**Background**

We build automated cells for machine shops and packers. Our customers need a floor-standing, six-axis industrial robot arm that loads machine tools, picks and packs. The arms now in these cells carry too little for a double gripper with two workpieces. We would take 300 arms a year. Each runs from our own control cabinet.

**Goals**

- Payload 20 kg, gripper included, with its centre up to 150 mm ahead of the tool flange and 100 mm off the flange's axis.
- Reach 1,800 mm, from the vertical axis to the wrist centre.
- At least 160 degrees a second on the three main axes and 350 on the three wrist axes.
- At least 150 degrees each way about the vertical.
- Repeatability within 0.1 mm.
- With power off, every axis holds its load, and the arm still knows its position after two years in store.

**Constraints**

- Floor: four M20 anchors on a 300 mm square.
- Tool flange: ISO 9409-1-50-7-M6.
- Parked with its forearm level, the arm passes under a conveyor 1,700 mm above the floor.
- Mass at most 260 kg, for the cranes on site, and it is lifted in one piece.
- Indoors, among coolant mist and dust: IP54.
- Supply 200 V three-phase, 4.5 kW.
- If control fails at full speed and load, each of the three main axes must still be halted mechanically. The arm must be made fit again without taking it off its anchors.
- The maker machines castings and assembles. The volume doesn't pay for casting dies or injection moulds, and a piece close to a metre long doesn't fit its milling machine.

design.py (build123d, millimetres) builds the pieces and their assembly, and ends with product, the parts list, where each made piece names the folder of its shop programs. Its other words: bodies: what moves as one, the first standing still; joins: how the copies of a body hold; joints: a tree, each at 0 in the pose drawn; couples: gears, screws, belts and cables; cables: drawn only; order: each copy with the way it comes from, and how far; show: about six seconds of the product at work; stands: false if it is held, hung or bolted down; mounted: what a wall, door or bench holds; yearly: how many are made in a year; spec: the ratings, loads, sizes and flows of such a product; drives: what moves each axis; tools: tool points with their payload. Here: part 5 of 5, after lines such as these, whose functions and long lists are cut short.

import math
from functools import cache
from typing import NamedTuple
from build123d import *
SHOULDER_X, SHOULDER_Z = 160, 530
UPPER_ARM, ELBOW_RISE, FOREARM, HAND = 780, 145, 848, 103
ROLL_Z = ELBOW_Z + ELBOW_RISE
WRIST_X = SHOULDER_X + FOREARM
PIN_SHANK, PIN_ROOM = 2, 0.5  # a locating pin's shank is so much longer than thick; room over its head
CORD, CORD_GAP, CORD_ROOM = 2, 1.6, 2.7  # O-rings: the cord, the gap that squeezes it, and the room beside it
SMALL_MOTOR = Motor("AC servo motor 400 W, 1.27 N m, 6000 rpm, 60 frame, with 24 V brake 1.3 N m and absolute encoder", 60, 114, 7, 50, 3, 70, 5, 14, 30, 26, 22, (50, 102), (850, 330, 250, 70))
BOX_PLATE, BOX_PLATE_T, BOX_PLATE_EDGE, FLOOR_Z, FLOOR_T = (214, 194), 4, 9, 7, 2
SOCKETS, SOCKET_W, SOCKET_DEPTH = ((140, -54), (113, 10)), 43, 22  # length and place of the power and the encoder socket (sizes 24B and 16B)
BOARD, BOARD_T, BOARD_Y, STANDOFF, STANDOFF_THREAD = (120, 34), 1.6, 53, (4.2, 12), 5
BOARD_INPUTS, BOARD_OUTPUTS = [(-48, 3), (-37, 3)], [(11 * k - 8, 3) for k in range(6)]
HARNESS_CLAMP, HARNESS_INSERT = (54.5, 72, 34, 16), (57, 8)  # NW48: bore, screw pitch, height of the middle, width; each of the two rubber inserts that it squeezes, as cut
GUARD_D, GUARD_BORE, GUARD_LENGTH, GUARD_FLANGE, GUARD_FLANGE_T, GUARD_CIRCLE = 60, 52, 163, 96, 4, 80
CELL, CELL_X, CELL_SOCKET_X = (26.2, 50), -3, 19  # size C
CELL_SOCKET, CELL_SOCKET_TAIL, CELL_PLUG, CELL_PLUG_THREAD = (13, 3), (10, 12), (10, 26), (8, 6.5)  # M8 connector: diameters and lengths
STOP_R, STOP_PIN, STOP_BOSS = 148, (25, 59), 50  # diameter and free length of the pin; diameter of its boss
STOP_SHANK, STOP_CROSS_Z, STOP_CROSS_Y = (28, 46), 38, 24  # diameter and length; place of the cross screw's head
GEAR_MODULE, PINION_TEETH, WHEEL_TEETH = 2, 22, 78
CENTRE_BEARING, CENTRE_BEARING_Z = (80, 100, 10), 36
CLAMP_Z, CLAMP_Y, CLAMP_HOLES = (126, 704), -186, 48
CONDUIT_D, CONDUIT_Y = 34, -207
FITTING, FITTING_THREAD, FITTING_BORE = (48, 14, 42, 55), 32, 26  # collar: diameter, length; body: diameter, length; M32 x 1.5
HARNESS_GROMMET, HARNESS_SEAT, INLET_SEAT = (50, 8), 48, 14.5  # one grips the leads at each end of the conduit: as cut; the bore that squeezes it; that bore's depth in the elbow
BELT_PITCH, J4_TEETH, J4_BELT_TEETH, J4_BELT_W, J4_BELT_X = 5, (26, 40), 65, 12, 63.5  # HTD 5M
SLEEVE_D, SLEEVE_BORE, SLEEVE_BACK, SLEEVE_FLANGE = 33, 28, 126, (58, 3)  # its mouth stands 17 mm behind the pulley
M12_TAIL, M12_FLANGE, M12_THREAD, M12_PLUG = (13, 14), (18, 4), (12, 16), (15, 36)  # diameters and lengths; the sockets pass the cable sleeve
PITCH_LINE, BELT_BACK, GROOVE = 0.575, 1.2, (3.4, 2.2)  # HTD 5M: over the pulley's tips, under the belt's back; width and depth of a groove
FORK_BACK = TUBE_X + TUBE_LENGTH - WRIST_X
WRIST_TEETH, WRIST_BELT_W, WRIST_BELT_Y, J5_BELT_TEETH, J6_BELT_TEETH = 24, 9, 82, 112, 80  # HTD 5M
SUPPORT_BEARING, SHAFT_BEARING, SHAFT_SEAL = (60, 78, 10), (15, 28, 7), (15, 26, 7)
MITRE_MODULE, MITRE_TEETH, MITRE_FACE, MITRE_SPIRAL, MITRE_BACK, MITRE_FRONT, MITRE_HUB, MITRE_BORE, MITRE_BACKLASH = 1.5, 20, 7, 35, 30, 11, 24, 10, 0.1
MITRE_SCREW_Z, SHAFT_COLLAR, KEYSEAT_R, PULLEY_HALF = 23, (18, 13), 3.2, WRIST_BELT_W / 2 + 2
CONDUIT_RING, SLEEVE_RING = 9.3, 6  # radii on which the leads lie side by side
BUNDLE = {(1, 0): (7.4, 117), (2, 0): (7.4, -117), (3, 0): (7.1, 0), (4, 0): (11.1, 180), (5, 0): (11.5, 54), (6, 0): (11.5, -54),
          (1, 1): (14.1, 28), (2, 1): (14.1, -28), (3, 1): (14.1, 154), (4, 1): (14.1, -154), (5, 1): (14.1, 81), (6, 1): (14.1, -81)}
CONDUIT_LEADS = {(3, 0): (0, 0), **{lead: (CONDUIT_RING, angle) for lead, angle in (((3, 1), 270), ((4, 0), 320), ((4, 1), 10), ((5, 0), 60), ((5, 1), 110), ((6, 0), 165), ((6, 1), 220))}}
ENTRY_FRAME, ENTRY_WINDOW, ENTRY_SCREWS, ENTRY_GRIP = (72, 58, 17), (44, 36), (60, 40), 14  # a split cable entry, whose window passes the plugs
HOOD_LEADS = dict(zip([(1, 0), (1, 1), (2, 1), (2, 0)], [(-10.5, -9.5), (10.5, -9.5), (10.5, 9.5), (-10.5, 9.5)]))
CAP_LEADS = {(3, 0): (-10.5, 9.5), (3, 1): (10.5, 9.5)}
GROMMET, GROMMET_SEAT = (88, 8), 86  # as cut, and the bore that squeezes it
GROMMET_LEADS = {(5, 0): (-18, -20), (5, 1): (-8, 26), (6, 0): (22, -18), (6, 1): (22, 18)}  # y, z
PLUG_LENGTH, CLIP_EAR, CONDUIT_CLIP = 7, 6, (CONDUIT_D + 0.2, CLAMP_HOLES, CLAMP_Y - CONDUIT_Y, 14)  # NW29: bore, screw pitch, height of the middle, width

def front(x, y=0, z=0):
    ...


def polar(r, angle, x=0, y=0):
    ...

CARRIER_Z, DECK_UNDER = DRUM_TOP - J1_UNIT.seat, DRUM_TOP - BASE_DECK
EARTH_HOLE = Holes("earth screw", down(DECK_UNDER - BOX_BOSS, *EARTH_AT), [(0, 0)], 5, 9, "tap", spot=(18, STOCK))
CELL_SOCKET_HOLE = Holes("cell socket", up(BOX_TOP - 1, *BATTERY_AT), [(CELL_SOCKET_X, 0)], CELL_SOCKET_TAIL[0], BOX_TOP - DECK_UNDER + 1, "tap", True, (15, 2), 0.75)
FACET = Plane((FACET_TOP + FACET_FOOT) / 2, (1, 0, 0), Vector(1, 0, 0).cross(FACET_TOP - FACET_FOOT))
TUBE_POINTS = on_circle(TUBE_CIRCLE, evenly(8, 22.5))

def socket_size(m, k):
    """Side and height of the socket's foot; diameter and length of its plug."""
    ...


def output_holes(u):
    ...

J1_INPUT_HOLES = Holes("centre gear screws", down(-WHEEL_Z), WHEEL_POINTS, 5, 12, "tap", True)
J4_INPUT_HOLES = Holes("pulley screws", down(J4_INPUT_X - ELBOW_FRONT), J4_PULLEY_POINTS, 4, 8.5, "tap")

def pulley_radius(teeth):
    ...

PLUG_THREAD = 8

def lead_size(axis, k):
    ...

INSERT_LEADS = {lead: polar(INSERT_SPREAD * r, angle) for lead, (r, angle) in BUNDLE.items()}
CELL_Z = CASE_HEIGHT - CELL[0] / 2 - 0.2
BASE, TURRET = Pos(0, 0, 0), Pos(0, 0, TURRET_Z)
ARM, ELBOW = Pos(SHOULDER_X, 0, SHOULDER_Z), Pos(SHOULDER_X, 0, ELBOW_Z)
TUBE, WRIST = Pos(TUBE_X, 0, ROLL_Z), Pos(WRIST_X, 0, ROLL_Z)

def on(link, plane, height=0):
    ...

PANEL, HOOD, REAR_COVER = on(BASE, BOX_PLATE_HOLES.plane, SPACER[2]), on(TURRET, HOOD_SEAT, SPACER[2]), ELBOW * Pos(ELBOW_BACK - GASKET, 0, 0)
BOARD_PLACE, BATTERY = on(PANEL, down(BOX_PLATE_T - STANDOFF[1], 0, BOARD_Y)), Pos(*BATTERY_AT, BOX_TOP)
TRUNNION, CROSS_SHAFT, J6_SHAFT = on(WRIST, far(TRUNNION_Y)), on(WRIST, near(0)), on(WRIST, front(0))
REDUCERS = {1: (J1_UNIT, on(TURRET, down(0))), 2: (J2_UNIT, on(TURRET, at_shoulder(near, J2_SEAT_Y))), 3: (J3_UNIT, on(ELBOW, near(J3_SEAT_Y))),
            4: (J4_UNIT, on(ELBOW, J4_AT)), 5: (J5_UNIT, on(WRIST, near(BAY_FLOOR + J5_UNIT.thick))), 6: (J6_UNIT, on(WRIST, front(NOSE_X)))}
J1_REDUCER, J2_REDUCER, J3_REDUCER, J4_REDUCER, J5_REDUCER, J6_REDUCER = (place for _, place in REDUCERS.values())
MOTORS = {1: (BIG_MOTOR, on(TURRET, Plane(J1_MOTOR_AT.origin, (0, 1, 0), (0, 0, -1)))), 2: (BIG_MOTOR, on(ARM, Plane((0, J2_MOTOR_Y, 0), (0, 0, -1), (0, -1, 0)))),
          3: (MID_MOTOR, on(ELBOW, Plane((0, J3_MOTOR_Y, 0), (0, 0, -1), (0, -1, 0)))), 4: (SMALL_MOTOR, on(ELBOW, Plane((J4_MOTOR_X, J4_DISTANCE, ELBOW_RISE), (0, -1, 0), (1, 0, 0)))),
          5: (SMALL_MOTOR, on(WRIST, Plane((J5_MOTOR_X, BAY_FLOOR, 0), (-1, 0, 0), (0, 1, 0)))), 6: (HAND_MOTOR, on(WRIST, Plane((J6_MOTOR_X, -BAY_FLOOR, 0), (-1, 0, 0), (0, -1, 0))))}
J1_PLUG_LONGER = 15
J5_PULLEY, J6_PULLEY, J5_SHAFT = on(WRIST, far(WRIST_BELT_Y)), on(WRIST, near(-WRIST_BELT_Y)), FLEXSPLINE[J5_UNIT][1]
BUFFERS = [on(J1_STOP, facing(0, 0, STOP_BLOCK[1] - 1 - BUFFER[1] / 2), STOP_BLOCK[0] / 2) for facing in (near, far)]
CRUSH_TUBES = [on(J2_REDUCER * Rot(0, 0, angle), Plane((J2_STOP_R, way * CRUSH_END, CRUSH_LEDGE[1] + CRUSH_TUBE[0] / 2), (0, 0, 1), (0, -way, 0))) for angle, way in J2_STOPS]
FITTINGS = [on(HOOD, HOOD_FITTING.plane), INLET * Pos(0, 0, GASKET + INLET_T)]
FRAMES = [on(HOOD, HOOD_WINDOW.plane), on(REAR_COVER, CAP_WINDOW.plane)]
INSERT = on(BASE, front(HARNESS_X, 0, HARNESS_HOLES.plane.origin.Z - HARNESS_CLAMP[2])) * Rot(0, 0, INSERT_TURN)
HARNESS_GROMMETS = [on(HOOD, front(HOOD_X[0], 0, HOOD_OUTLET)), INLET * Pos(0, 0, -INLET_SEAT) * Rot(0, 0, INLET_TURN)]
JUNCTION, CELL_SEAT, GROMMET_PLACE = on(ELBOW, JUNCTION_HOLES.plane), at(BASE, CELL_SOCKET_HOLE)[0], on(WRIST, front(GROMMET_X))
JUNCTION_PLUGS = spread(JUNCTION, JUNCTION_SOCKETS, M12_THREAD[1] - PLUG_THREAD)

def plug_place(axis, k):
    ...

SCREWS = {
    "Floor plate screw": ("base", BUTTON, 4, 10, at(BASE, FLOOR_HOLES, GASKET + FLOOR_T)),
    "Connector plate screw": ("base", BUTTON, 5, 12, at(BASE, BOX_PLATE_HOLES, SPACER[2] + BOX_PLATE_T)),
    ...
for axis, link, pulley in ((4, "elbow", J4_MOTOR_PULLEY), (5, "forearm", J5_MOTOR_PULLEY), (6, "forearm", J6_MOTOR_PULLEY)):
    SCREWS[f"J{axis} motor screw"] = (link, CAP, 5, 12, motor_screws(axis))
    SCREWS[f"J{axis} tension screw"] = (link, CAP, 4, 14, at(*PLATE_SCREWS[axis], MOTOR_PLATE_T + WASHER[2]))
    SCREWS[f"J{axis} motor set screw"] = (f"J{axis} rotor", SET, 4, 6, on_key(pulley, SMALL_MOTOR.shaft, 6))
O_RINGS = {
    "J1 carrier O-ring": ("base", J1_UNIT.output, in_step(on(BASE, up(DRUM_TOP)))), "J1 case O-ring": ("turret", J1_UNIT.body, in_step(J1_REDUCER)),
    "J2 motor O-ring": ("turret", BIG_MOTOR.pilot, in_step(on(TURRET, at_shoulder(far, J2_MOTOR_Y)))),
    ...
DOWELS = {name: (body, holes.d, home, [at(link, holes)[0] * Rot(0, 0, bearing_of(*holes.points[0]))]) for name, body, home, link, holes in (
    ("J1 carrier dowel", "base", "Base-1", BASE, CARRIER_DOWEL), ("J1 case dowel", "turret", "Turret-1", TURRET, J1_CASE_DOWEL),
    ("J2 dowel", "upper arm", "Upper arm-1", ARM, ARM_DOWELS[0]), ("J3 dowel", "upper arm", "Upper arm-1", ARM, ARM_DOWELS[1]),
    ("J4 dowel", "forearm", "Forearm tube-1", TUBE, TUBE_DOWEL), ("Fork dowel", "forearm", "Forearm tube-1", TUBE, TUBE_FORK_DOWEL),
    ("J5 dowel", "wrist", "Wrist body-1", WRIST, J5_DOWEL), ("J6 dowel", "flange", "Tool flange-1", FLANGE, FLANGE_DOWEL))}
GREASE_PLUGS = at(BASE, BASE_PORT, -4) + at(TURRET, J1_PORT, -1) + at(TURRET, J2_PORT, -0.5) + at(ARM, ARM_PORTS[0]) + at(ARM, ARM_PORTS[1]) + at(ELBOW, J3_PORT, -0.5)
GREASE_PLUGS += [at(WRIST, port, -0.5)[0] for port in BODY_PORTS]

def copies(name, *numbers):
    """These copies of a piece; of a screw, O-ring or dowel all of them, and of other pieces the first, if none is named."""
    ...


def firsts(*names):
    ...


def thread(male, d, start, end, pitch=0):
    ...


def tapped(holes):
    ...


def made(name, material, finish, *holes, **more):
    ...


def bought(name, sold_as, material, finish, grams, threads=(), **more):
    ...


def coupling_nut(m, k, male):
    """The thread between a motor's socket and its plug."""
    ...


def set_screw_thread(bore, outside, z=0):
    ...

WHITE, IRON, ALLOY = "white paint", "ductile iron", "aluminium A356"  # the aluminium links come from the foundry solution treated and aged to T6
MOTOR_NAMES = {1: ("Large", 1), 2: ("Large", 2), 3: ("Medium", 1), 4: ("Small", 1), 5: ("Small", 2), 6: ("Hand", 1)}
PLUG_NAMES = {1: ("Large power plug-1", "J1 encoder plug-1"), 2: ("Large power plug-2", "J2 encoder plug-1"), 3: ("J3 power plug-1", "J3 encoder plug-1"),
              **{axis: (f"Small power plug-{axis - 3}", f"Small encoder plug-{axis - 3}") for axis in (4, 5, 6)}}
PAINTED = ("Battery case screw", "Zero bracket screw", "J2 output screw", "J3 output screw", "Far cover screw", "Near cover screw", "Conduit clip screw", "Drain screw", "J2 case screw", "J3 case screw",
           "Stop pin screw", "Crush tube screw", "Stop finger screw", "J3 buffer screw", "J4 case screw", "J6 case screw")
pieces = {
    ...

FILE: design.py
    **made("Wrist fork", ALLOY, WHITE), **made("Wrist cover", ALLOY, WHITE), **made("Wrist body", ALLOY, WHITE), **made("Cable hood", ALLOY, WHITE),
    **made("Guard tube", "steel C45", "blackened steel"), **made("Centre gear", "alloy steel 42CrMo4", "steel"),
    **made("Stop pin", "alloy steel 42CrMo4", WHITE), **made("Stop block", "steel C45", WHITE), **made("Crush tube", "mild steel S235", WHITE),
    **made("Stop finger", "structural steel S355", WHITE), **made("Buffer bush", "steel C45", "blackened steel"),
    **made("Lead grommet", "rubber NBR", "black rubber"), **made("Harness grommet", "rubber NBR", "black rubber"), **made("Harness insert", "rubber NBR", "black rubber"),
    **made("J4 pulley", "aluminium 6061-T6", "aluminium"), **made("Cable sleeve", "acetal (POM)", "white plastic"), **made("Trunnion", "alloy steel 42CrMo4", "blackened steel"),
    **made("Bearing cap", "aluminium 6061-T6", "aluminium"), **made("Bearing spacer", "free-cutting steel 11SMnPb30", "steel"),
    **made("Cross shaft", "alloy steel 42CrMo4", "steel"), **made("Tool flange", "alloy steel 42CrMo4", "nickel"),
    **made("Floor plate", "steel DC01", "zinc steel"), **made("Connector plate", "mild steel S235", "zinc steel"), **made("Zero bracket", "steel DC01", WHITE),
    **made("Battery lid", "steel DC01", WHITE), **made("Conduit plate", "mild steel S235", WHITE), **made("Motor plate", "mild steel S235", "zinc steel"),
    **made("Bearing retainer", "steel DC01", "zinc steel"), **made("Junction plate", "steel DC01", "zinc steel"), **made("Connector gasket", "foam", "black foam"), **made("Hood gasket", "foam", "black foam"),
    **made("Floor gasket", "rubber NBR", "black rubber"), **made("Conduit gasket", "rubber NBR", "white rubber"), **made("Rear cover gasket", "rubber NBR", "white rubber"),
    **made("Battery foot gasket", "rubber NBR", "white rubber"), **made("Battery lid gasket", "rubber NBR", "white rubber"),
    **made("Wrist gasket", "rubber NBR", "white rubber"), **made("Battery case", "PA12", "white plastic"), **made("Battery board", "FR4", "green plastic"),
    **bought("Power socket", "bulkhead connector size 24B with a clip-in module for each lead, 400 V 40 A, and earth, IP65", "aluminium", "grey paint", 330),
    **bought("Encoder socket", "bulkhead connector size 16B with clip-in modules, 40 contacts and shield, 250 V 10 A, IP65", "aluminium", "grey paint", 270),
    **bought("Power socket gasket", "flange gasket for a bulkhead connector of size 24B, nbr", "rubber", "black rubber", 3),
    **bought("Encoder socket gasket", "flange gasket for a bulkhead connector of size 16B, nbr", "rubber", "black rubber", 2),
    **bought("Earth lug", "crimp ring terminal M5, 2.5 mm2", "copper", "tin", 2), "Washer": {"bought": "ISO7089 M4"}, **bought("Spacer", "spacer ring 5.3 x 10 x 2, stainless", "stainless steel", "steel", 0.9),
    **bought("Standoff", "blind self-clinching standoff, M3, 12 long", "steel", "zinc steel", 1.1, [thread(False, 3, (0, 0, STANDOFF[1]), (0, 0, STANDOFF[1] - STANDOFF_THREAD))]),
    **bought("Cell socket", "M8 panel socket, A coded, 3 poles, 60 V 3 A, IP67, with lead", "brass", "nickel", 6,
             [thread(True, CELL_SOCKET_TAIL[0], (0, 0, 0), (0, 0, -CELL_SOCKET_TAIL[1]), CELL_SOCKET_HOLE.pitch), thread(False, CELL_PLUG_THREAD[0], (0, 0, CELL_SOCKET[1]), (0, 0, CELL_SOCKET[1] - 7), 1)]),
    **bought("Cell plug", "moulded M8 plug, A coded, 3 poles, 60 V 3 A, IP67", "PA6", "black plastic", 4, [thread(True, CELL_PLUG_THREAD[0], (0, 0, 0), (0, 0, -CELL_PLUG_THREAD[1]), 1)]),
    **bought("Junction nut", "lock nut M12 x 1", "brass", "nickel", 4, [thread(False, M12_THREAD[0], (0, 0, 5), (0, 0, 0), 1)]),
    **bought("Backup cell", "primary encoder backup cell ER26500, 3.6 V 8.5 Ah, with fuse and lead", "steel", "purple plastic", 53),
    **bought("Buffer", "self-adhesive stop pad 25 x 22 x 5, polyurethane 90 Shore A", "TPU", "white plastic", 3.3),
    **bought("Round buffer", "buffer sleeve 20 x 26 x 22, polyurethane 90 Shore A", "TPU", "white plastic", 6),
    **bought("Tube buffer", "push-in buffer for square tube 25 x 25 x 2.5, head 10 high, polyurethane 90 Shore A", "TPU", "white plastic", 11),
    **bought("Pinion", "spur gear, module 2, 22 teeth, 18 wide, with hub, bore 22 H7 with keyway, case hardened, teeth ground to quality 6", "hardened steel", "ground steel", 335),
    **bought("Conduit fitting", "straight conduit fitting NW29, M32 x 1.5, IP66", "PA6", "black plastic", 45, [thread(True, FITTING_THREAD, (0, 0, 0), (0, 0, -11), 1.5)]),
    **bought("Fitting nut", "lock nut M32 x 1.5", "brass", "nickel", 12, [thread(False, FITTING_THREAD, (0, 0, 5), (0, 0, 0), 1.5)]),
    **bought("Flange fitting", "divisible conduit fitting NW29 with a square flange and gasket, for four M4 screws, IP66", "PA6", "black plastic", 60),
    **bought("Hood entry frame", "split cable entry frame 72 x 58, with slit inserts for two leads of 13 and two of 5.5, IP54", "PA6", "light grey plastic", 70),
    **bought("Cover entry frame", "split cable entry frame 72 x 58, with slit inserts for a lead of 11.5 and one of 5.5, IP54", "PA6", "light grey plastic", 72),
    **bought("Conduit clip", "ribbed conduit clamp NW29, in two halves, for two M5 screws", "PA6", "white plastic", 10),
    **bought("Clip cap", "ribbed conduit clamp NW29, in two halves, for two M5 screws", "PA6", "black plastic", 4),
    **bought("Harness clamp", "conduit clamp NW48, in two halves, for two M5 screws", "PA6", "black plastic", 28),
    **bought("Harness clamp cap", "conduit clamp NW48, in two halves, for two M5 screws", "PA6", "black plastic", 7),
    **bought("Grease plug", "pipe plug DIN 906 M10 x 1", "steel", WHITE, 4, [thread(True, 10, (0, 0, 0), (0, 0, -PLUG_LENGTH), 1)]),
    **bought("Inspection plug", "pipe plug DIN 906 M12 x 1.5", "steel", WHITE, 6, [thread(True, 12, (0, 0, 0), (0, 0, -PLUG_LENGTH), 1.5)]),
    **bought("Large shaft seal", "rotary shaft seal 60 x 80 x 8, type A, nbr", "rubber", "black rubber", 39),
    **bought("Input shaft seal", "rotary shaft seal 35 x 52 x 7, type A, fkm", "rubber", "brown rubber", 17),
    **bought("Seal washer", "bonded seal washer M6, 6.7 x 11 x 1, steel with an fkm lip", "steel", "zinc steel", 0.4),
    **bought("Cross shaft seal", "rotary shaft seal 15 x 26 x 7, pressure type with a short lip, 2 bar at 4700 rpm, fkm", "rubber", "brown rubber", 4),
    **bought("Parallel key", "parallel key DIN 6885 A 3 x 3 x 10", "steel", "steel", 0.7), **bought("Pinion washer", "shaft end washer 6.4 x 30 x 4, hardened", "hardened steel", "blackened steel", 21),
    **bought("Gear shim", "shim ring DIN 988 10 x 16 x 1", "steel", "steel", 1), **bought("Bearing shim", "shim ring DIN 988 20 x 28 x 0.5", "steel", "steel", 1.2),
    "Shaft bearing outer ring": {"bought": "BEARING 6902"}, "Shaft bearing inner ring": {"bought": "BEARING 6902"}}
for name, hand in (("Driving", "left"), ("Driven", "right")):
    pieces |= bought(name + " mitre gear", f"spiral mitre gear, module 1.5, 20 teeth, 35 degrees {hand} hand, bore 10 with keyway, case hardened and ground", "hardened steel", "ground steel", 54,
                     set_screw_thread(MITRE_BORE, MITRE_HUB / 2, MITRE_SCREW_Z))
for name, poles in (("Wrist power", "M coded, 5 poles and earth, 630 V 8 A"), ("Wrist encoder", "A coded, 8 poles, shielded")):
    pieces |= bought(name + " socket", f"M12 panel socket, rear mount, moulded on its lead, {poles}", "brass", "nickel", 20, [thread(True, M12_THREAD[0], (0, 0, M12_THREAD[1]), (0, 0, 0), 1)])
    pieces |= bought(name + " plug", f"moulded M12 cable plug, {poles}", "brass", "nickel", 18, [thread(False, M12_THREAD[0], (0, 0, 0), (0, 0, PLUG_THREAD), 1)])
for name, size, rating, grams in (("Centre", CENTRE_BEARING, 15, (90, 65)), ("Support", SUPPORT_BEARING, 11.4, (60, 43))):
    for side, weight in zip(("outer", "inner"), grams):
        pieces |= bought(f"{name} bearing {side} ring", "thin section bearing {} x {} x {}, radial, {} kN".format(*size, rating), "bearing steel", "ground steel", weight)
for name, teeth, belt, bore, grams in (("J4 motor pulley", J4_TEETH[0], J4_BELT_W, SMALL_MOTOR.shaft, 45), ("Wrist motor pulley", WRIST_TEETH, WRIST_BELT_W, SMALL_MOTOR.shaft, 30),
                                       ("J5 pulley", WRIST_TEETH, WRIST_BELT_W, J5_SHAFT, 28), ("J6 pulley", WRIST_TEETH, WRIST_BELT_W, MITRE_BORE, 29)):
    pieces |= bought(name, f"timing pulley HTD 5M, {teeth} teeth, {belt} mm belt, bore {bore}, keyway" + ", no flanges" * ("motor" not in name), "aluminium", "aluminium", grams,
                     set_screw_thread(bore, pulley_radius(teeth) - GROOVE[1]))
for axis, teeth, belt in ((4, J4_BELT_TEETH, J4_BELT_W), (5, J5_BELT_TEETH, WRIST_BELT_W), (6, J6_BELT_TEETH, WRIST_BELT_W)):
    pieces |= bought(f"J{axis} belt", f"timing belt HTD 5M, {belt} wide, endless, {teeth * BELT_PITCH} long, {teeth} teeth", "rubber", "black rubber", round(0.017 * teeth * belt), flexible=True)
for axis, (unit, _) in REDUCERS.items():
    pieces |= bought(f"J{axis} reducer case", unit.name, "hardened steel", WHITE if axis != 5 else "ground steel", unit.grams[0])
    pieces |= bought(f"J{axis} reducer output", unit.name, "hardened steel", WHITE if axis != 6 else "ground steel", unit.grams[1], tapped(output_holes(unit)))
    pieces |= bought(f"J{axis} " + ("input gear" if axis < 4 else "wave generator"), unit.name, "hardened steel", "ground steel", unit.grams[2],
                     {1: tapped(J1_INPUT_HOLES), 4: tapped(J4_INPUT_HOLES)}.get(axis, ()))
    pieces |= bought(f"J{axis} main bearing", unit.name, "bearing steel", "ground steel", unit.grams[3])
for axis, (motor, _) in MOTORS.items():
    name, shaft_end = MOTOR_NAMES[axis][0] + " motor", [thread(False, 6, (0, 0, motor.shaft_length), (0, 0, motor.shaft_length - 16))] * (motor.frame > 60)
    pieces |= bought(name + " stator", motor.name, "steel", "black paint", motor.grams[0], coupling_nut(motor, 0, True))
    pieces |= bought(name + " rotor", motor.name, "steel", "ground steel", motor.grams[1], shaft_end)
    pieces |= bought(name + " brake", motor.name, "steel", "black paint", motor.grams[2])
    pieces |= bought(name + " encoder", motor.name, "aluminium", "black paint", motor.grams[3], coupling_nut(motor, 1, True))
    for k, (plug, kind) in enumerate(zip(PLUG_NAMES[axis], ("motor power and brake plug, 6 poles, 250 V " + {130: "40 A", 100: "30 A", 60: "10 A"}[motor.frame], "encoder plug, 7 poles, shielded"))):
        d = socket_size(motor, k)[2]
        pieces |= bought(plug[:-2], f"{kind}, keyed, {d} across" + ", long shell" * (plug == "J1 encoder plug-1"), "aluminium", "black paint", round(d ** 3 / 400), coupling_nut(motor, k, False))
pieces |= {name: {"bought": f"{standard} M{d}x{length}", "finish": WHITE if name in PAINTED else "zinc steel"} for name, (_, standard, d, length, _) in SCREWS.items()}
pieces |= {name: {"bought": f"ORING {bore}x{CORD}"} for name, (_, bore, _) in O_RINGS.items()}
for name, (_, d, _, _) in DOWELS.items():
    pieces |= bought(name, f"diamond locating pin {d} x {2 * d + PIN_SHANK}, hardened, shank p6", "hardened steel", "ground steel", round(d ** 3 / 85, 1))


# ================================================================ what moves as one
def motor_parts(axis, *parts):
    name, k = MOTOR_NAMES[axis]
    return [f"{name} motor {part}-{k}" for part in parts or ("stator", "brake", "encoder", "rotor")]


def motor_case(axis):
    return motor_parts(axis, "stator", "brake", "encoder") + list(PLUG_NAMES[axis])


def gear_case(axis):
    return [f"J{axis} reducer case-1"] + copies(f"J{axis} main bearing", *range(1, len(REDUCERS[axis][0].bearing_z) + 1))


def gear_input(axis):
    return f"J{axis} input gear-1" if axis < 4 else f"J{axis} wave generator-1"


def washers(axis):
    return copies("Washer", *range(4 * axis - 15, 4 * axis - 11))


WRIST_SOCKETS, WRIST_PLUGS = (copies("Wrist power " + kind, 1, 2) + copies("Wrist encoder " + kind, 1, 2) for kind in ("socket", "plug"))
# A belt stands with the link that it runs in, and a main bearing with its reducer's case
bodies = {
    "base": firsts("Base", "J1 reducer output"),
    "turret": firsts("Turret", "Centre bearing outer ring", "Large shaft seal", "Input shaft seal", "Stop pin", "Hood gasket", "Cable hood", "Flange fitting", "Hood entry frame") + gear_case(1) + gear_case(2)
    + motor_case(1) + motor_case(2) + copies("Crush tube", 1, 2) + copies("Tube buffer", 1, 2) + copies("Harness grommet", 1) + copies("Spacer", 9, 10, 11) + copies("Grease plug", 2, 3),
    "upper arm": firsts("Upper arm", "Stop finger", "J2 reducer output", "J3 reducer output") + copies("Conduit clip", 1, 2) + copies("Clip cap", 1, 2) + copies("Grease plug", 4, 5),
    "elbow": firsts("Elbow housing", "Inspection plug", "Conduit gasket", "Conduit plate", "Fitting nut", "Rear cover gasket", "Elbow rear cover", "Motor plate", "J4 belt")
    + firsts("Junction plate", "Conduit fitting", "Cover entry frame") + WRIST_SOCKETS + WRIST_PLUGS + copies("Junction nut", 1, 2, 3, 4) + gear_case(3) + gear_case(4) + motor_case(3) + motor_case(4)
    + ["Input shaft seal-2", "Grease plug-6", "Harness grommet-2"] + copies("Buffer bush", 1, 2) + copies("Round buffer", 1, 2) + washers(4),
    "forearm": firsts("Forearm tube", "J4 reducer output", "Cable sleeve", "Wrist fork", "Lead grommet", "J5 belt", "J6 belt", "Bearing cap", "Support bearing outer ring")
    + gear_case(5) + motor_case(5) + motor_case(6) + copies("Motor plate", 2, 3) + washers(5) + washers(6) + copies("Wrist gasket", 1, 2) + copies("Wrist cover", 1, 2) + ["Large shaft seal-2"],
    "wrist": firsts("Wrist body", "J5 reducer output", "Trunnion", "Bearing spacer", "Bearing shim", "Bearing retainer", "Cross shaft seal", "Support bearing inner ring")
    + copies("Shaft bearing outer ring", 1, 2) + copies("Grease plug", 7, 8) + gear_case(6),
    "flange": firsts("Tool flange", "J6 reducer output"),
    "J1 input": [gear_input(1)] + firsts("Centre gear", "Centre bearing inner ring"), "J4 input": [gear_input(4), "J4 pulley-1"], "J5 input": [gear_input(5), "J5 pulley-1"],
    "J6 input": [gear_input(6), "Driven mitre gear-1", "Gear shim-2", "Parallel key-3"],
    "cross shaft": firsts("Cross shaft", "Driving mitre gear", "Gear shim", "J6 pulley") + copies("Parallel key", 1, 2) + copies("Shaft bearing inner ring", 1, 2),
    **{f"J{axis} rotor": motor_parts(axis, "rotor") + [carried] for axis, carried in
       zip(MOTORS, ("Pinion-1", gear_input(2), gear_input(3), "J4 motor pulley-1", "Wrist motor pulley-1", "Wrist motor pulley-2"))}}
bodies["J1 rotor"].append("Pinion washer-1")
bodies["J2 rotor"].append("Seal washer-1")
bodies["J3 rotor"].append("Seal washer-2")
for name, (body, *_) in {**SCREWS, **O_RINGS, **DOWELS}.items():
    bodies[body] += copies(name)


def xyz(vector):
    return [round(v, 3) + 0.0 for v in vector]


def normal(place, sign=1):
    return xyz(Plane(place).z_dir * sign)


def hinge(name, parent, child, place, way, travel=None):
    return {"name": name, "type": "hinge", "on": parent, "moves": child, "at": xyz(place.position), "axis": way, **({"range": travel} if travel else {})}


X, Y, Z = [1, 0, 0], [0, 1, 0], [0, 0, 1]
MINUS_X, MINUS_Y, MINUS_Z = [-1, 0, 0], [0, -1, 0], [0, 0, -1]
joints = [
    hinge("J1", "base", "turret", J1_REDUCER, Z, [-165, 165]), hinge("J2", "turret", "upper arm", J2_REDUCER, Y, [-80, 150]), hinge("J3", "upper arm", "elbow", J3_REDUCER, Y, [-100, 80]),
    hinge("J4", "elbow", "forearm", J4_REDUCER, X, [-150, 150]), hinge("J5", "forearm", "wrist", WRIST, Y, [-110, 110]), hinge("J6", "wrist", "flange", J6_REDUCER, X, [-360, 360]),
    hinge("J1 input", "turret", "J1 input", J1_REDUCER, Z), hinge("J4 input", "elbow", "J4 input", J4_REDUCER, X), hinge("J5 input", "forearm", "J5 input", J5_REDUCER, Y),
    hinge("J6 input", "wrist", "J6 input", J6_REDUCER, X), hinge("cross shaft", "wrist", "cross shaft", TRUNNION, Y),
    *[hinge(f"J{axis} rotor", link, f"J{axis} rotor", MOTORS[axis][1], way) for axis, link, way in
      ((1, "turret", Z), (2, "turret", Y), (3, "elbow", Y), (4, "elbow", X), (5, "forearm", Y), (6, "forearm", Y))]]
couples = [
    *[{"follows": follower, "drive": f"J{axis}", "ratio": sign * REDUCERS[axis][0].ratio, "between": [gear_input(axis), f"J{axis} reducer output-1"], "unit": True}
      for axis, follower, sign in ((1, "J1 input", -1), (2, "J2 rotor", 1), (3, "J3 rotor", -1), (4, "J4 input", -1), (5, "J5 input", -1), (6, "J6 input", -1))],
    {"follows": "J1 rotor", "drive": "J1 input", "ratio": -WHEEL_TEETH / PINION_TEETH, "between": ["Pinion-1", "Centre gear-1"]},
    {"follows": "J4 rotor", "drive": "J4 input", "between": ["J4 motor pulley-1", "J4 pulley-1"], "belt": "J4 belt-1"},
    {"follows": "J5 rotor", "drive": "J5 input", "between": ["Wrist motor pulley-1", "J5 pulley-1"], "belt": "J5 belt-1"},
    {"follows": "cross shaft", "drive": "J6 input", "ratio": 1, "between": ["Driving mitre gear-1", "Driven mitre gear-1"]},
    {"follows": "J6 rotor", "drive": "cross shaft", "between": ["Wrist motor pulley-2", "J6 pulley-1"], "belt": "J6 belt-1"}]  # this rotor also turns by J5's angle, as the drive's "with" says
# The J4 bearing (580 N m) sets the load diagram, and one limit that J1, J2 and J3 share. With 20 kg, and the arm stretched out, it bears
#   load's centre off the flange, mm      0     100     200
#   at rest, N m                        250     269     289
#   more for each rad/s2 of J1, a1       47.4    52.9    58.9
#                           J2, a2       42.6    47.8    53.5
#                           J3, a3       22.7    26.4    30.5
# The controller plans each move from the load that is entered, and stretches its ramps until hypot(rest + a2 share + a3 share, a1 share) is 580 at most.
# At 100 mm that leaves J1 9.7, J2 6.5 or J3 11.7 rad/s2 alone, and 3.6 each when all three start at once. Folded up, or with less load, the drives' peaks are the limit.
RATINGS = {1: (900, 2400, 186), 2: (1000, 2500, 186), 3: (410, 1000, 200), 4: (66, 175, 452), 5: (63, 137, 400), 6: (22, 56, 555)}  # rated and peak N m, degrees a second
drives = [{"joint": f"J{axis}", "by": motor_parts(axis, "stator", "rotor"), "rated": rated, "peak": peak, "speed": speed, "brake": True, **({"with": "J5"} if axis == 6 else {})}
          for axis, (rated, peak, speed) in RATINGS.items()]
joins = [[a, b, "press"] for a, b in (
    *[(f"{buffer}-{k}", f"{seat}-{k}") for buffer, seat in (("Tube buffer", "Crush tube"), ("Round buffer", "Buffer bush")) for k in (1, 2)],
    ("Harness grommet-1", "Cable hood-1"), ("Harness grommet-2", "Elbow housing-1"), ("Lead grommet-1", "Wrist fork-1"), ("Cross shaft seal-1", "Trunnion-1"), ("Centre bearing inner ring-1", "Centre gear-1"), ("Large shaft seal-1", "Turret-1"), ("Input shaft seal-1", "Turret-1"),
    ("Input shaft seal-2", "Elbow housing-1"), ("Cable sleeve-1", "Forearm tube-1"), ("Support bearing outer ring-1", "Bearing cap-1"),
    ("Large shaft seal-2", "Bearing cap-1"), *[(f"Shaft bearing inner ring-{k}", "Cross shaft-1") for k in (1, 2)], *[(f"Standoff-{k}", "Connector plate-1") for k in range(1, 7)],
    *[(name + "-1", home) for name, (_, _, home, _) in DOWELS.items()])]  # the standoffs are clinched, and the grommets and buffers are pushed on by hand
# These two rings slide home, so that no force goes through their balls; a retaining compound, which a puller breaks, keeps them from creeping.
joins += [["Centre bearing outer ring-1", "Turret-1", "glue"], ["Support bearing inner ring-1", "Trunnion-1", "glue"]]
joins += [[f"Buffer-{k}", "Stop block-1", "glue"] for k in (1, 2)] + [[f"Harness insert-{k}", "Harness clamp-1", "clamp"] for k in (1, 2)]


# ================================================================ order of assembly
def put(what, way, travel):
    return {"put": firsts(what) if isinstance(what, str) and what[0] != "@" and what[-2] != "-" else [what] if isinstance(what, str) else what, "from": way, "travel": travel}


def fit(name, travel=0):
    """Screws, O-rings and dowels come along their own axes."""
    entry = {**SCREWS, **O_RINGS, **DOWELS}[name]
    return put(name, normal(entry[-1][0]), travel or (entry[3] + 30 if name in SCREWS else 30))


def group(name, *steps):
    return {"group": name, "steps": [{"put": steps[0]}, *steps[1:]]}


def reducer(axis):
    return gear_case(axis) + [f"J{axis} reducer output-1", gear_input(axis)]


def plug_in(axis):
    return put(list(PLUG_NAMES[axis]), normal(plug_place(axis, 0)), 30)


def belt_motor(axis, pulley):
    """The motor with its plate, pulley and plugs."""
    way = normal(MOTORS[axis][1])
    return group(f"J{axis} motor", motor_parts(axis), put(f"Motor plate-{axis - 3}", way, 40), fit(f"J{axis} motor screw", 130), put(pulley, way, 30), fit(f"J{axis} motor set screw"), plug_in(axis))


def stick(*numbers):
    return [put(f"Buffer-{k}", normal(BUFFERS[k - 1]), 10) for k in numbers]


def tension(axis, way):
    return [put(washers(axis), way, 20), fit(f"J{axis} tension screw")]


# A "threaded" belt is laid over its pulleys while the motor stands slack in its slots
# The harness comes finished from the bench, with the conduit and its plate on it. Its base ends are fed from the elbow down the arm, through the hood and down J1,
# and the split frames, grommets, fitting and clamps close round it. The wrist's four leads are fed back through J4 as the wrist is offered up. The gears are greased last,
# through their ports. Two guide studs in the carrier centre the turret before its seal meets the guard tube. None of these is a step here
order = [
    put("Base", Z, 300), fit("Guard tube O-ring"), put("Guard tube", Z, 40), fit("Guard tube screw"), fit("J1 carrier dowel"), fit("J1 inner O-ring", 160), fit("Riser O-ring"), fit("J1 carrier O-ring"), put("Grease plug-1", X, 20),
    put("Stop block-1", Z, 30), fit("J1 buffer screw"), *stick(1, 2), put("Zero bracket", Z, 30), fit("Zero bracket screw"),
    group("J1 reducer", reducer(1), put("Centre gear", Z, 20), fit("Centre gear screw"), put(firsts("Centre bearing outer ring", "Centre bearing inner ring"), Z, 20)),
    group("turret", ["Turret-1"], put("Large shaft seal-1", MINUS_Z, 70), fit("J1 case O-ring"), fit("J1 case dowel"),
          put("@J1 reducer", MINUS_Z, 60), fit("J1 case screw"), fit("Drain screw")),
    put("@turret", Z, 160), fit("J1 carrier screw"),
    group("J1 motor", motor_parts(1), put("Pinion", MINUS_Z, 60), put("Pinion washer", MINUS_Z, 20), fit("Pinion screw")),
    fit("J1 motor O-ring"), put("@J1 motor", Z, 330), fit("J1 motor screw"), plug_in(1), put("Grease plug-2", Z, 20),
    put("Input shaft seal-1", Y, 100), fit("J2 case O-ring"), put(reducer(2), MINUS_Y, 120), fit("J2 case screw"), put("Grease plug-3", Y, 20),
    fit("J2 motor O-ring"), put(motor_parts(2), Y, 140), fit("J2 motor screw"), put("Seal washer-1", MINUS_Y, 60), fit("J2 input screw"), plug_in(2),
    {"put": firsts("Stop pin"), "path": [[0, 0, STOP_SHANK[1] + STOP_PIN[1] + 2], [40, 70, 0], [200, 0, 0]]}, fit("Stop pin screw"),
    put(copies("Crush tube", 1, 2), MINUS_Y, 40), fit("Crush tube screw"), *[put(f"Tube buffer-{k}", normal(place), 15) for k, place in enumerate(CRUSH_TUBES, 1)],
    group("hood", ["Cable hood-1"], put("Hood entry frame", X, 20), fit("Hood frame screw")),
    put("Hood gasket", Z, 30), put(copies("Spacer", 9, 10, 11), Z, 30), put("@hood", Z, 30), fit("Hood screw"), put("Harness grommet-1", MINUS_X, 20), put("Flange fitting", MINUS_X, 20), fit("Flange fitting screw", 70),

    group("upper arm", ["Upper arm-1"], fit("J2 dowel"), fit("J3 dowel"), fit("J2 output O-ring"), fit("J3 output O-ring"), fit("Port O-ring"), put(copies("Conduit clip", 1, 2), MINUS_Y, 80),
          put(copies("Clip cap", 1, 2), MINUS_Y, 60), fit("Conduit clip screw"), put("Stop finger", Y, 20), fit("Stop finger screw")),
    put("@upper arm", MINUS_Y, 60), fit("J2 output screw"),
    group("J4 reducer", reducer(4), put("J4 pulley", MINUS_X, 20), fit("J4 pulley screw")), belt_motor(4, "J4 motor pulley-1"),
    group("conduit plate", ["Conduit plate-1"], put("Conduit fitting", MINUS_Y, 20), put("Fitting nut", Y, 20)),
    group("elbow", ["Elbow housing-1"], put("Input shaft seal-2", Y, 140), fit("J3 case O-ring"), put(reducer(3), MINUS_Y, 130), fit("J3 case screw"), fit("J3 motor O-ring"), put(motor_parts(3), Y, 140),
          fit("J3 motor screw"), put("Seal washer-2", MINUS_Y, 60), fit("J3 input screw"), plug_in(3), put(copies("Buffer bush", 1, 2), MINUS_Y, 40), fit("J3 buffer screw"), put(copies("Round buffer", 1, 2), MINUS_Y, 40),
          fit("J4 case O-ring"), put("@J4 reducer", X, 110), fit("J4 case screw"), put("@J4 motor", MINUS_X, 160), {"put": ["J4 belt-1"], "in_place": "threaded"}, *tension(4, MINUS_X),
          put("Grease plug-6", Y, 20), put("Harness grommet-2", MINUS_Y, 30), put("Conduit gasket", MINUS_Y, 30), put("@conduit plate", MINUS_Y, 30), fit("Conduit plate screw"), put("Inspection plug", normal(on(ELBOW, FACET)), 20)),
    put("@elbow", Y, 60), fit("J3 output screw"), put(copies("Grease plug", 4, 5), MINUS_Y, 20),
    group("forearm tube", ["Forearm tube-1"], put("Cable sleeve", MINUS_X, 30), fit("J4 dowel"), fit("J4 output O-ring"), fit("Fork dowel")),
    put("@forearm tube", X, 150), fit("J4 output screw", 400),
    group("cross shaft", ["Cross shaft-1"], put(firsts("Shaft bearing outer ring", "Shaft bearing inner ring"), Y, 40), put("Bearing spacer", MINUS_Y, 50),
          put(["Shaft bearing outer ring-2", "Shaft bearing inner ring-2"], MINUS_Y, 40)),
    group("trunnion", ["Trunnion-1"], put("Bearing shim", Y, 40), put("@cross shaft", Y, 70), put("Bearing retainer", Y, 30), fit("Retainer screw"), put("Cross shaft seal", MINUS_Y, 30),
          put("Gear shim-1", Y, 30), put("Parallel key-1", X, 15), put("Driving mitre gear", Y, 30), fit("Driving gear set screw"),
          put("Parallel key-2", X, 15), put("J6 pulley", MINUS_Y, 30), fit("J6 pulley set screw")),
    group("bearing cap", ["Bearing cap-1"], put(firsts("Support bearing outer ring", "Support bearing inner ring"), Y, 30), put("Large shaft seal-2", Y, 20)),
    group("J6 reducer", reducer(6), put("Gear shim-2", MINUS_X, 30), put("Parallel key-3", Y, 15), put("Driven mitre gear", MINUS_X, 30), fit("Driven gear set screw")),
    group("tool flange", ["Tool flange-1"], fit("J6 dowel")), belt_motor(5, "Wrist motor pulley-1"), belt_motor(6, "Wrist motor pulley-2"),
    group("wrist", ["Wrist fork-1"], put("Wrist body", X, 150), fit("J5 dowel", 50), fit("J5 output O-ring", 50), fit("J5 case O-ring"), put(reducer(5), Y, 50), fit("J5 case screw"), fit("J5 output screw", 140),
          fit("Trunnion O-ring", 50), put("@trunnion", MINUS_Y, 80), fit("Trunnion screw", 50), fit("Bearing cap O-ring"), put("@bearing cap", MINUS_Y, 50), fit("Bearing cap screw"),
          fit("J6 case O-ring"), put("@J6 reducer", X, 80) | {"lead": 180, "at": xyz(WRIST.position)},  # it turns as the spiral teeth go into mesh
          fit("J6 case screw"), put("@tool flange", X, 20), fit("Tool flange screw"), put("J5 pulley", Y, 30), fit("J5 pulley set screw", 20),
          put("@J5 motor", Y, 150), {"put": ["J5 belt-1"], "in_place": "threaded"}, *tension(5, Y), put("@J6 motor", MINUS_Y, 140), {"put": ["J6 belt-1"], "in_place": "threaded"}, *tension(6, MINUS_Y),
          *[put(f"Grease plug-{k}", normal(GREASE_PLUGS[k - 1]), 20) for k in (7, 8)], put("Lead grommet", MINUS_X, 30), fit("Fork O-ring")),
    put("@wrist", X, 30),
    *[{"put": [name], "path": [[-45, 0, 0], xyz((0, 2 * y, -2 * z))]} for name, (y, z) in zip(copies("Fork screw"), TUBE_POINTS)],
    put("Wrist gasket-1", Y, 30), put("Wrist cover-1", Y, 30), fit("Far cover screw"), put("Wrist gasket-2", MINUS_Y, 30), put("Wrist cover-2", MINUS_Y, 30), fit("Near cover screw"),
    group("junction", ["Junction plate-1"], put(WRIST_SOCKETS, X, 30), put(copies("Junction nut", 1, 2, 3, 4), MINUS_X, 20)),
    put("@junction", MINUS_X, 70), fit("Junction plate screw", 60), put(WRIST_PLUGS, MINUS_X, 50),
    put("Rear cover gasket", MINUS_X, 30), put("Elbow rear cover", MINUS_X, 30), fit("Rear cover screw", 80), put("Cover entry frame", MINUS_X, 20), fit("Cover frame screw"),
    group("connector plate", ["Connector plate-1"], put(copies("Standoff", *range(1, 7)), MINUS_X, 20), put(firsts("Power socket gasket", "Encoder socket gasket"), MINUS_X, 20),
          put(firsts("Power socket", "Encoder socket"), MINUS_X, 40), fit("Socket screw"), put("Battery board", X, 30), fit("Board screw")),
    put("Harness clamp", MINUS_Z, 220), *[put(insert, MINUS_Z, 200) for insert in copies("Harness insert", 1, 2)], put("Harness clamp cap", MINUS_Z, 200), fit("Harness clamp screw", 220),
    put("Earth lug", MINUS_Z, 220), fit("Earth screw", 220),
    put("Connector gasket", MINUS_X, 20), put(copies("Spacer", *range(1, 9)), MINUS_X, 20), put("@connector plate", MINUS_X, 40), fit("Connector plate screw"),
    put("Floor gasket", MINUS_Z, 20), put("Floor plate", MINUS_Z, 20), fit("Floor plate screw"),
    put("Cell socket", Z, 20), put("Battery foot gasket", Z, 20), put("Battery case", Z, 20), put("Cell plug", Z, 50), put("Backup cell", Z, 40),
    put("Battery lid gasket", Z, 20), put("Battery lid", Z, 20), fit("Battery case screw")]

# ================================================================ cables
# Rails, all from the cabinet, whose two-channel stop circuit takes the torque off the drives and lets the brakes fall in:
#   200 V three-phase, from six servo drives, through the power socket and one power lead to each motor:
#       J1 and J2 16.5 A (40 A peak; 0.58 N m/A, so 153 V at J2's top speed) on 4 x 2.5 mm2; J3 8.2 A (25 A peak) on 4 x 1.5 mm2
#       J4 and J5 2.6 A (8 A peak) and J6 1.6 A (5 A peak) on 4 x 0.5 mm2; the leads of J5 and J6 unplug at the junction behind the elbow's rear cover
#   24 V, 3.6 A, from six brake outputs, on a pair in the same leads: J1 and J2 0.9 A, J3 0.8 A, J4 to J6 0.35 A each
#   5 V, 0.9 A, and six serial lines, from the drives' encoder inputs, through the encoder socket and one shielded lead to each encoder
#   3.6 V, 0.3 mA, from the fused backup cell, through the socket in its case, the battery board and a pair in each encoder lead
#   earth, from the power socket to the lug in the base, and in each power lead
# All leads are robot cable for 360 degrees of twist a metre. J1 twists 1.1 m between the clamp in the base and the hood's grommet and frame (150 a metre),
# J4 0.55 m between junction and grommet (275). Each wrist lead has a loop in the fork, with which its motor comes out of the cheek far enough to be unplugged.
# the free loop behind the shoulder
LOOP = [(-200, -20, 417), (-232, -72, 393), (-224, -122, 373), (-183, -166, 359), (-113, -200, 350), (-32, -225, 352), (52, -235, 357), (123, -236, 372), (168, -234, 412)]
# the free turn that the bundle makes in the base, from the J1 axis back to its clamp: radius, angle, height
COIL = [(50, 178, 68), (114, 132, 44), (118, 85, 46), (116, 35, 62), (116, -15, 84), (116, -65, 110), (114, -112, 140), (108, -158, 170)]


def stop(body, place, way=None):
    return [body, Vector(place), way and Vector(way).normalized()]


def along(body, frame, z, way=1):
    """A point on a fitting's axis."""
    return stop(body, (frame * Pos(0, 0, z)).position, normal(frame, way))


def smooth(stops):
    """Gives each point that has no direction the mean of the ways to its neighbours."""
    for before, here, after in zip(stops, stops[1:], stops[2:]):
        here[2] = here[2] or ((here[1] - before[1]).normalized() + (after[1] - here[1]).normalized()).normalized()
    return stops


def strand(stops, r, angle):
    """One lead of a bundle, beside its centre line."""
    side, moved = Vector(*polar(1, angle), 0) if abs(stops[0][2].Z) > 0.9 else Vector(0, *polar(1, angle)), []
    for (_, _, before), (body, place, way) in zip(stops[:1] + stops, stops):
        side = (side - (before + way) * (side.dot(way) / (1 + before.dot(way)))).normalized()
        moved.append([body, place + side * r, way])
    return moved


def cable(d, stops, finish="black rubber"):
    return {"d": d, "finish": finish, "through": [[body, xyz(place), xyz(way)] for body, place, way in smooth(stops)]}


def into_plug(body, axis, k, way=None):
    """The end of a lead: in the plug's side if it comes along way, or else straight in its end."""
    _, _, d, length = socket_size(MOTORS[axis][0], k)
    length += J1_PLUG_LONGER * ((axis, k) == (1, 1))
    if way is None:
        return along(body, plug_place(axis, k), length, -1)
    return stop(body, (plug_place(axis, k) * Pos(0, 0, max(length - 12 - 14 * (axis == 3 and k == 0), 6))).position - Vector(way) * (d / 2), way)


def near_to(body, link, *points):
    return [stop(body, (link * Pos(*p)).position) for p in points]


conduit = smooth([along("turret", FITTINGS[0], FITTING[3] - 26), along("turret", FITTINGS[0], FITTING[3]), *near_to("turret", BASE, *LOOP),
                  *near_to("upper arm", ARM, (4, -228, 5)), *[stop("upper arm", (SHOULDER_X, CONDUIT_Y, SHOULDER_Z + z), Z) for z in CLAMP_Z],
                  *near_to("upper arm", ELBOW, (0, -229, 20)), *near_to("elbow", ELBOW, (15, -203, 101)), along("elbow", FITTINGS[1], FITTING[3], -1), along("elbow", FITTINGS[1], FITTING[3] - 26, -1)])
through_forearm = [along("elbow", on(TUBE, front(0)), -SLEEVE_BACK), along("forearm", on(WRIST, front(0)), FORK_BACK - 90)]
through_base = smooth([stop("turret", (0, 0, DECK_UNDER + GUARD_LENGTH - 6), MINUS_Z), stop("base", (0, 0, 150), MINUS_Z), *[stop("base", (*polar(r, angle), z)) for r, angle, z in COIL], along("base", INSERT, 0, -1)])


def through_conduit(lead):
    """From the grommet in the hood to that in the elbow."""
    first, last = (place * Pos(*polar(*CONDUIT_LEADS[lead])) for place in HARNESS_GROMMETS)
    return [along("turret", first, HARNESS_GROMMET[1], -1), *strand(conduit, *CONDUIT_LEADS[lead])[1:-1], along("elbow", last, 0, -1)]


def out_of(lead):
    """Through an entry frame."""
    body, frame, leads = ("turret", FRAMES[0], HOOD_LEADS) if lead in HOOD_LEADS else ("elbow", FRAMES[1], CAP_LEADS)
    return [along(body, frame * Pos(*leads[lead]), z) for z in (0, ENTRY_FRAME[2])]


def service_loop(axis, k, x, y, z):
    """Half a turn over or under a wrist motor, from this place round to the line of its plug, and on into the plug's side."""
    r = (plug_place(axis, k).position.Y - y) / 2
    turn = [((x, y), X), ((x + abs(r), y + r), (0, r, 0)), ((x, y + 2 * r), MINUS_X)]
    return [stop("forearm", (WRIST * Pos(*p, z)).position, way) for p, way in turn] + [into_plug("forearm", axis, k, MINUS_Z if z > 0 else Z)]


OUTLET = [*polar(1, -40), 0]  # the way into the plugs that hang under the motors
# for each axis and each of its two leads: its angle in the forearm, and its way to the plug
WAYS = {
    (1, 0): (None, out_of((1, 0)) + near_to("turret", TURRET, (124, 62, 112), (112, 142, 134), (68, 183, 168)) + [into_plug("turret", 1, 0, MINUS_X)]),
    (1, 1): (None, out_of((1, 1)) + near_to("turret", TURRET, (100, 46, 136), (88, 140, 150), (44, 206, 184), (2, 196, 244)) + [into_plug("turret", 1, 1, Z)]),
    (2, 0): (None, out_of((2, 0)) + near_to("turret", TURRET, (128, 17, 125)) + [into_plug("turret", 2, 0, Y)]),
    (2, 1): (None, out_of((2, 1)) + near_to("turret", TURRET, (126, 24, 100), (146, 90, 100), (112, 170, 150), (106, 224, 166)) + [into_plug("turret", 2, 1, OUTLET)]),
    (3, 0): (None, near_to("elbow", ELBOW, (4, -8, 110), (-60, 40, 103)) + out_of((3, 0)) + near_to("elbow", ELBOW, (-202, 64, 74), (-170, 100, 22), (-100, 124, -12), (-60, 116, -54))
             + [into_plug("elbow", 3, 0, OUTLET)]),
    (3, 1): (None, near_to("elbow", ELBOW, (22, -4, 100), (-40, 66, 101)) + out_of((3, 1)) + near_to("elbow", ELBOW, (-188, 98, 84), (-136, 176, 50), (-70, 234, 2), (-44, 242, -46))
             + [into_plug("elbow", 3, 1, OUTLET)]),
    (4, 0): (None, [into_plug("elbow", 4, 0)]),
    (4, 1): (None, [into_plug("elbow", 4, 1)]),
    (5, 0): (225, service_loop(5, 0, -218, -35, -45)),
    (5, 1): (135, service_loop(5, 1, -218, 1, 45)),
    (6, 0): (315, near_to("forearm", WRIST, (-240, 30, -41)) + service_loop(6, 0, -140, 26, -46)),
    (6, 1): (45, near_to("forearm", WRIST, (-250, 26, 38), (-200, 18, 52)) + service_loop(6, 1, -140, -19, 46))}
cables = [cable(CONDUIT_D, conduit)]
for (axis, k), (in_forearm, rest) in WAYS.items():
    way = [along("base", INSERT * Pos(*INSERT_LEADS[axis, k]), z) for z in (-HARNESS_INSERT[1], HARNESS_INSERT[1])]
    way += [[body, place, -heading] for body, place, heading in strand(through_base, *BUNDLE[axis, k])[-2::-1]]
    way.insert(0, along("base", PANEL * Pos(1.5 * way[0][1].Y, SOCKETS[k][1] + (INSERT.position.Z - way[0][1].Z) * 0.55, BOX_PLATE_T - SOCKET_DEPTH), 0, -1))
    if (axis, k) in CONDUIT_LEADS:
        way += through_conduit((axis, k))
    if in_forearm is not None:  # it turns in the rear cover and ends in the junction's plug; the wrist's own lead goes on from the socket
        plug, turn = JUNCTION_PLUGS[2 * k + axis - 5], 22 + 20 * k
        way += [along("elbow", plug * Pos(0, 2 * turn), M12_PLUG[1]), stop("elbow", (plug * Pos(0, turn, M12_PLUG[1] + turn)).position, Z), along("elbow", plug, M12_PLUG[1], -1)]
        cables.append(cable(lead_size(axis, k), way))
        way = [along("elbow", plug, PLUG_THREAD - M12_THREAD[1] - M12_FLANGE[1] - M12_TAIL[1], -1), *strand(through_forearm, SLEEVE_RING, in_forearm),
               *[along("forearm", GROMMET_PLACE * Pos(*GROMMET_LEADS[axis, k]), z) for z in (0, GROMMET[1])]]
    cables.append(cable(lead_size(axis, k), way + rest))
for k, (x, y) in enumerate(BOARD_OUTPUTS):  # the pairs that join the encoder leads
    cables.append(cable(2, [along("base", BOARD_PLACE * Pos(x, y), BOARD_T), along("base", PANEL * Pos(12 * k - 30, SOCKETS[1][1] + 13, BOX_PLATE_T - SOCKET_DEPTH), 0)], "red plastic"))
cables += [cable(3, [stop("base", (BATTERY * Pos(CELL_X + 11, 0, CELL_Z + 7)).position, X), along("base", CELL_SEAT, CELL_SOCKET[1] + CELL_PLUG[1] - CELL_PLUG_THREAD[1], -1)], "red plastic"),
           cable(3, [along("base", CELL_SEAT, -CELL_SOCKET_TAIL[1], -1), along("base", CELL_SEAT, -60, -1), along("base", BOARD_PLACE * Pos(*BOARD_INPUTS[0]), BOARD_T, -1)], "red plastic"),
           cable(4, [along("base", PANEL * Pos(48, SOCKETS[0][1], BOX_PLATE_T - SOCKET_DEPTH), 0, -1), *near_to("base", BASE, (-232, 64, 164), (-218, 94, 182)),
                     stop("base", EARTH_HOLE.plane.from_local_coords((0, -16, 2.5)), MINUS_Y)], "green plastic")]
product = {
    "name": "Six-axis industrial robot arm, 20 kg payload, 1,800 mm reach", "yearly": 300, "pieces": pieces, "bodies": bodies, "joins": joins, "joints": joints, "couples": couples, "drives": drives,
    "tools": [{"on": "Tool flange-1", "at": [WRIST_X + HAND, 0, ROLL_Z], "payload_kg": 20}], "cables": cables, "order": order, "stands": False, "mounted": ["Base-1"],
    "show": [{"move": {"J1": -70, "J2": 45, "J3": 10, "J4": 0, "J5": 35, "J6": -90}, "seconds": 1.5}, {"move": {"J2": -5, "J3": -15, "J5": 80}, "seconds": 1},
             {"move": {"J1": 95, "J4": 90, "J5": 45, "J6": 180}, "seconds": 1.6}, {"move": {"J2": 50, "J3": 5, "J4": 0, "J5": 35}, "seconds": 1},
             {"move": {"J1": 0, "J2": 0, "J3": 0, "J5": 0, "J6": 0}, "seconds": 1.4}],
    "spec": {"grams": 220000, "volts": 200, "watts": 4500, "ip": 54, "mates": [["Tool flange-1", "PCD 50"], ["Base-1", "holes 300"]]}}
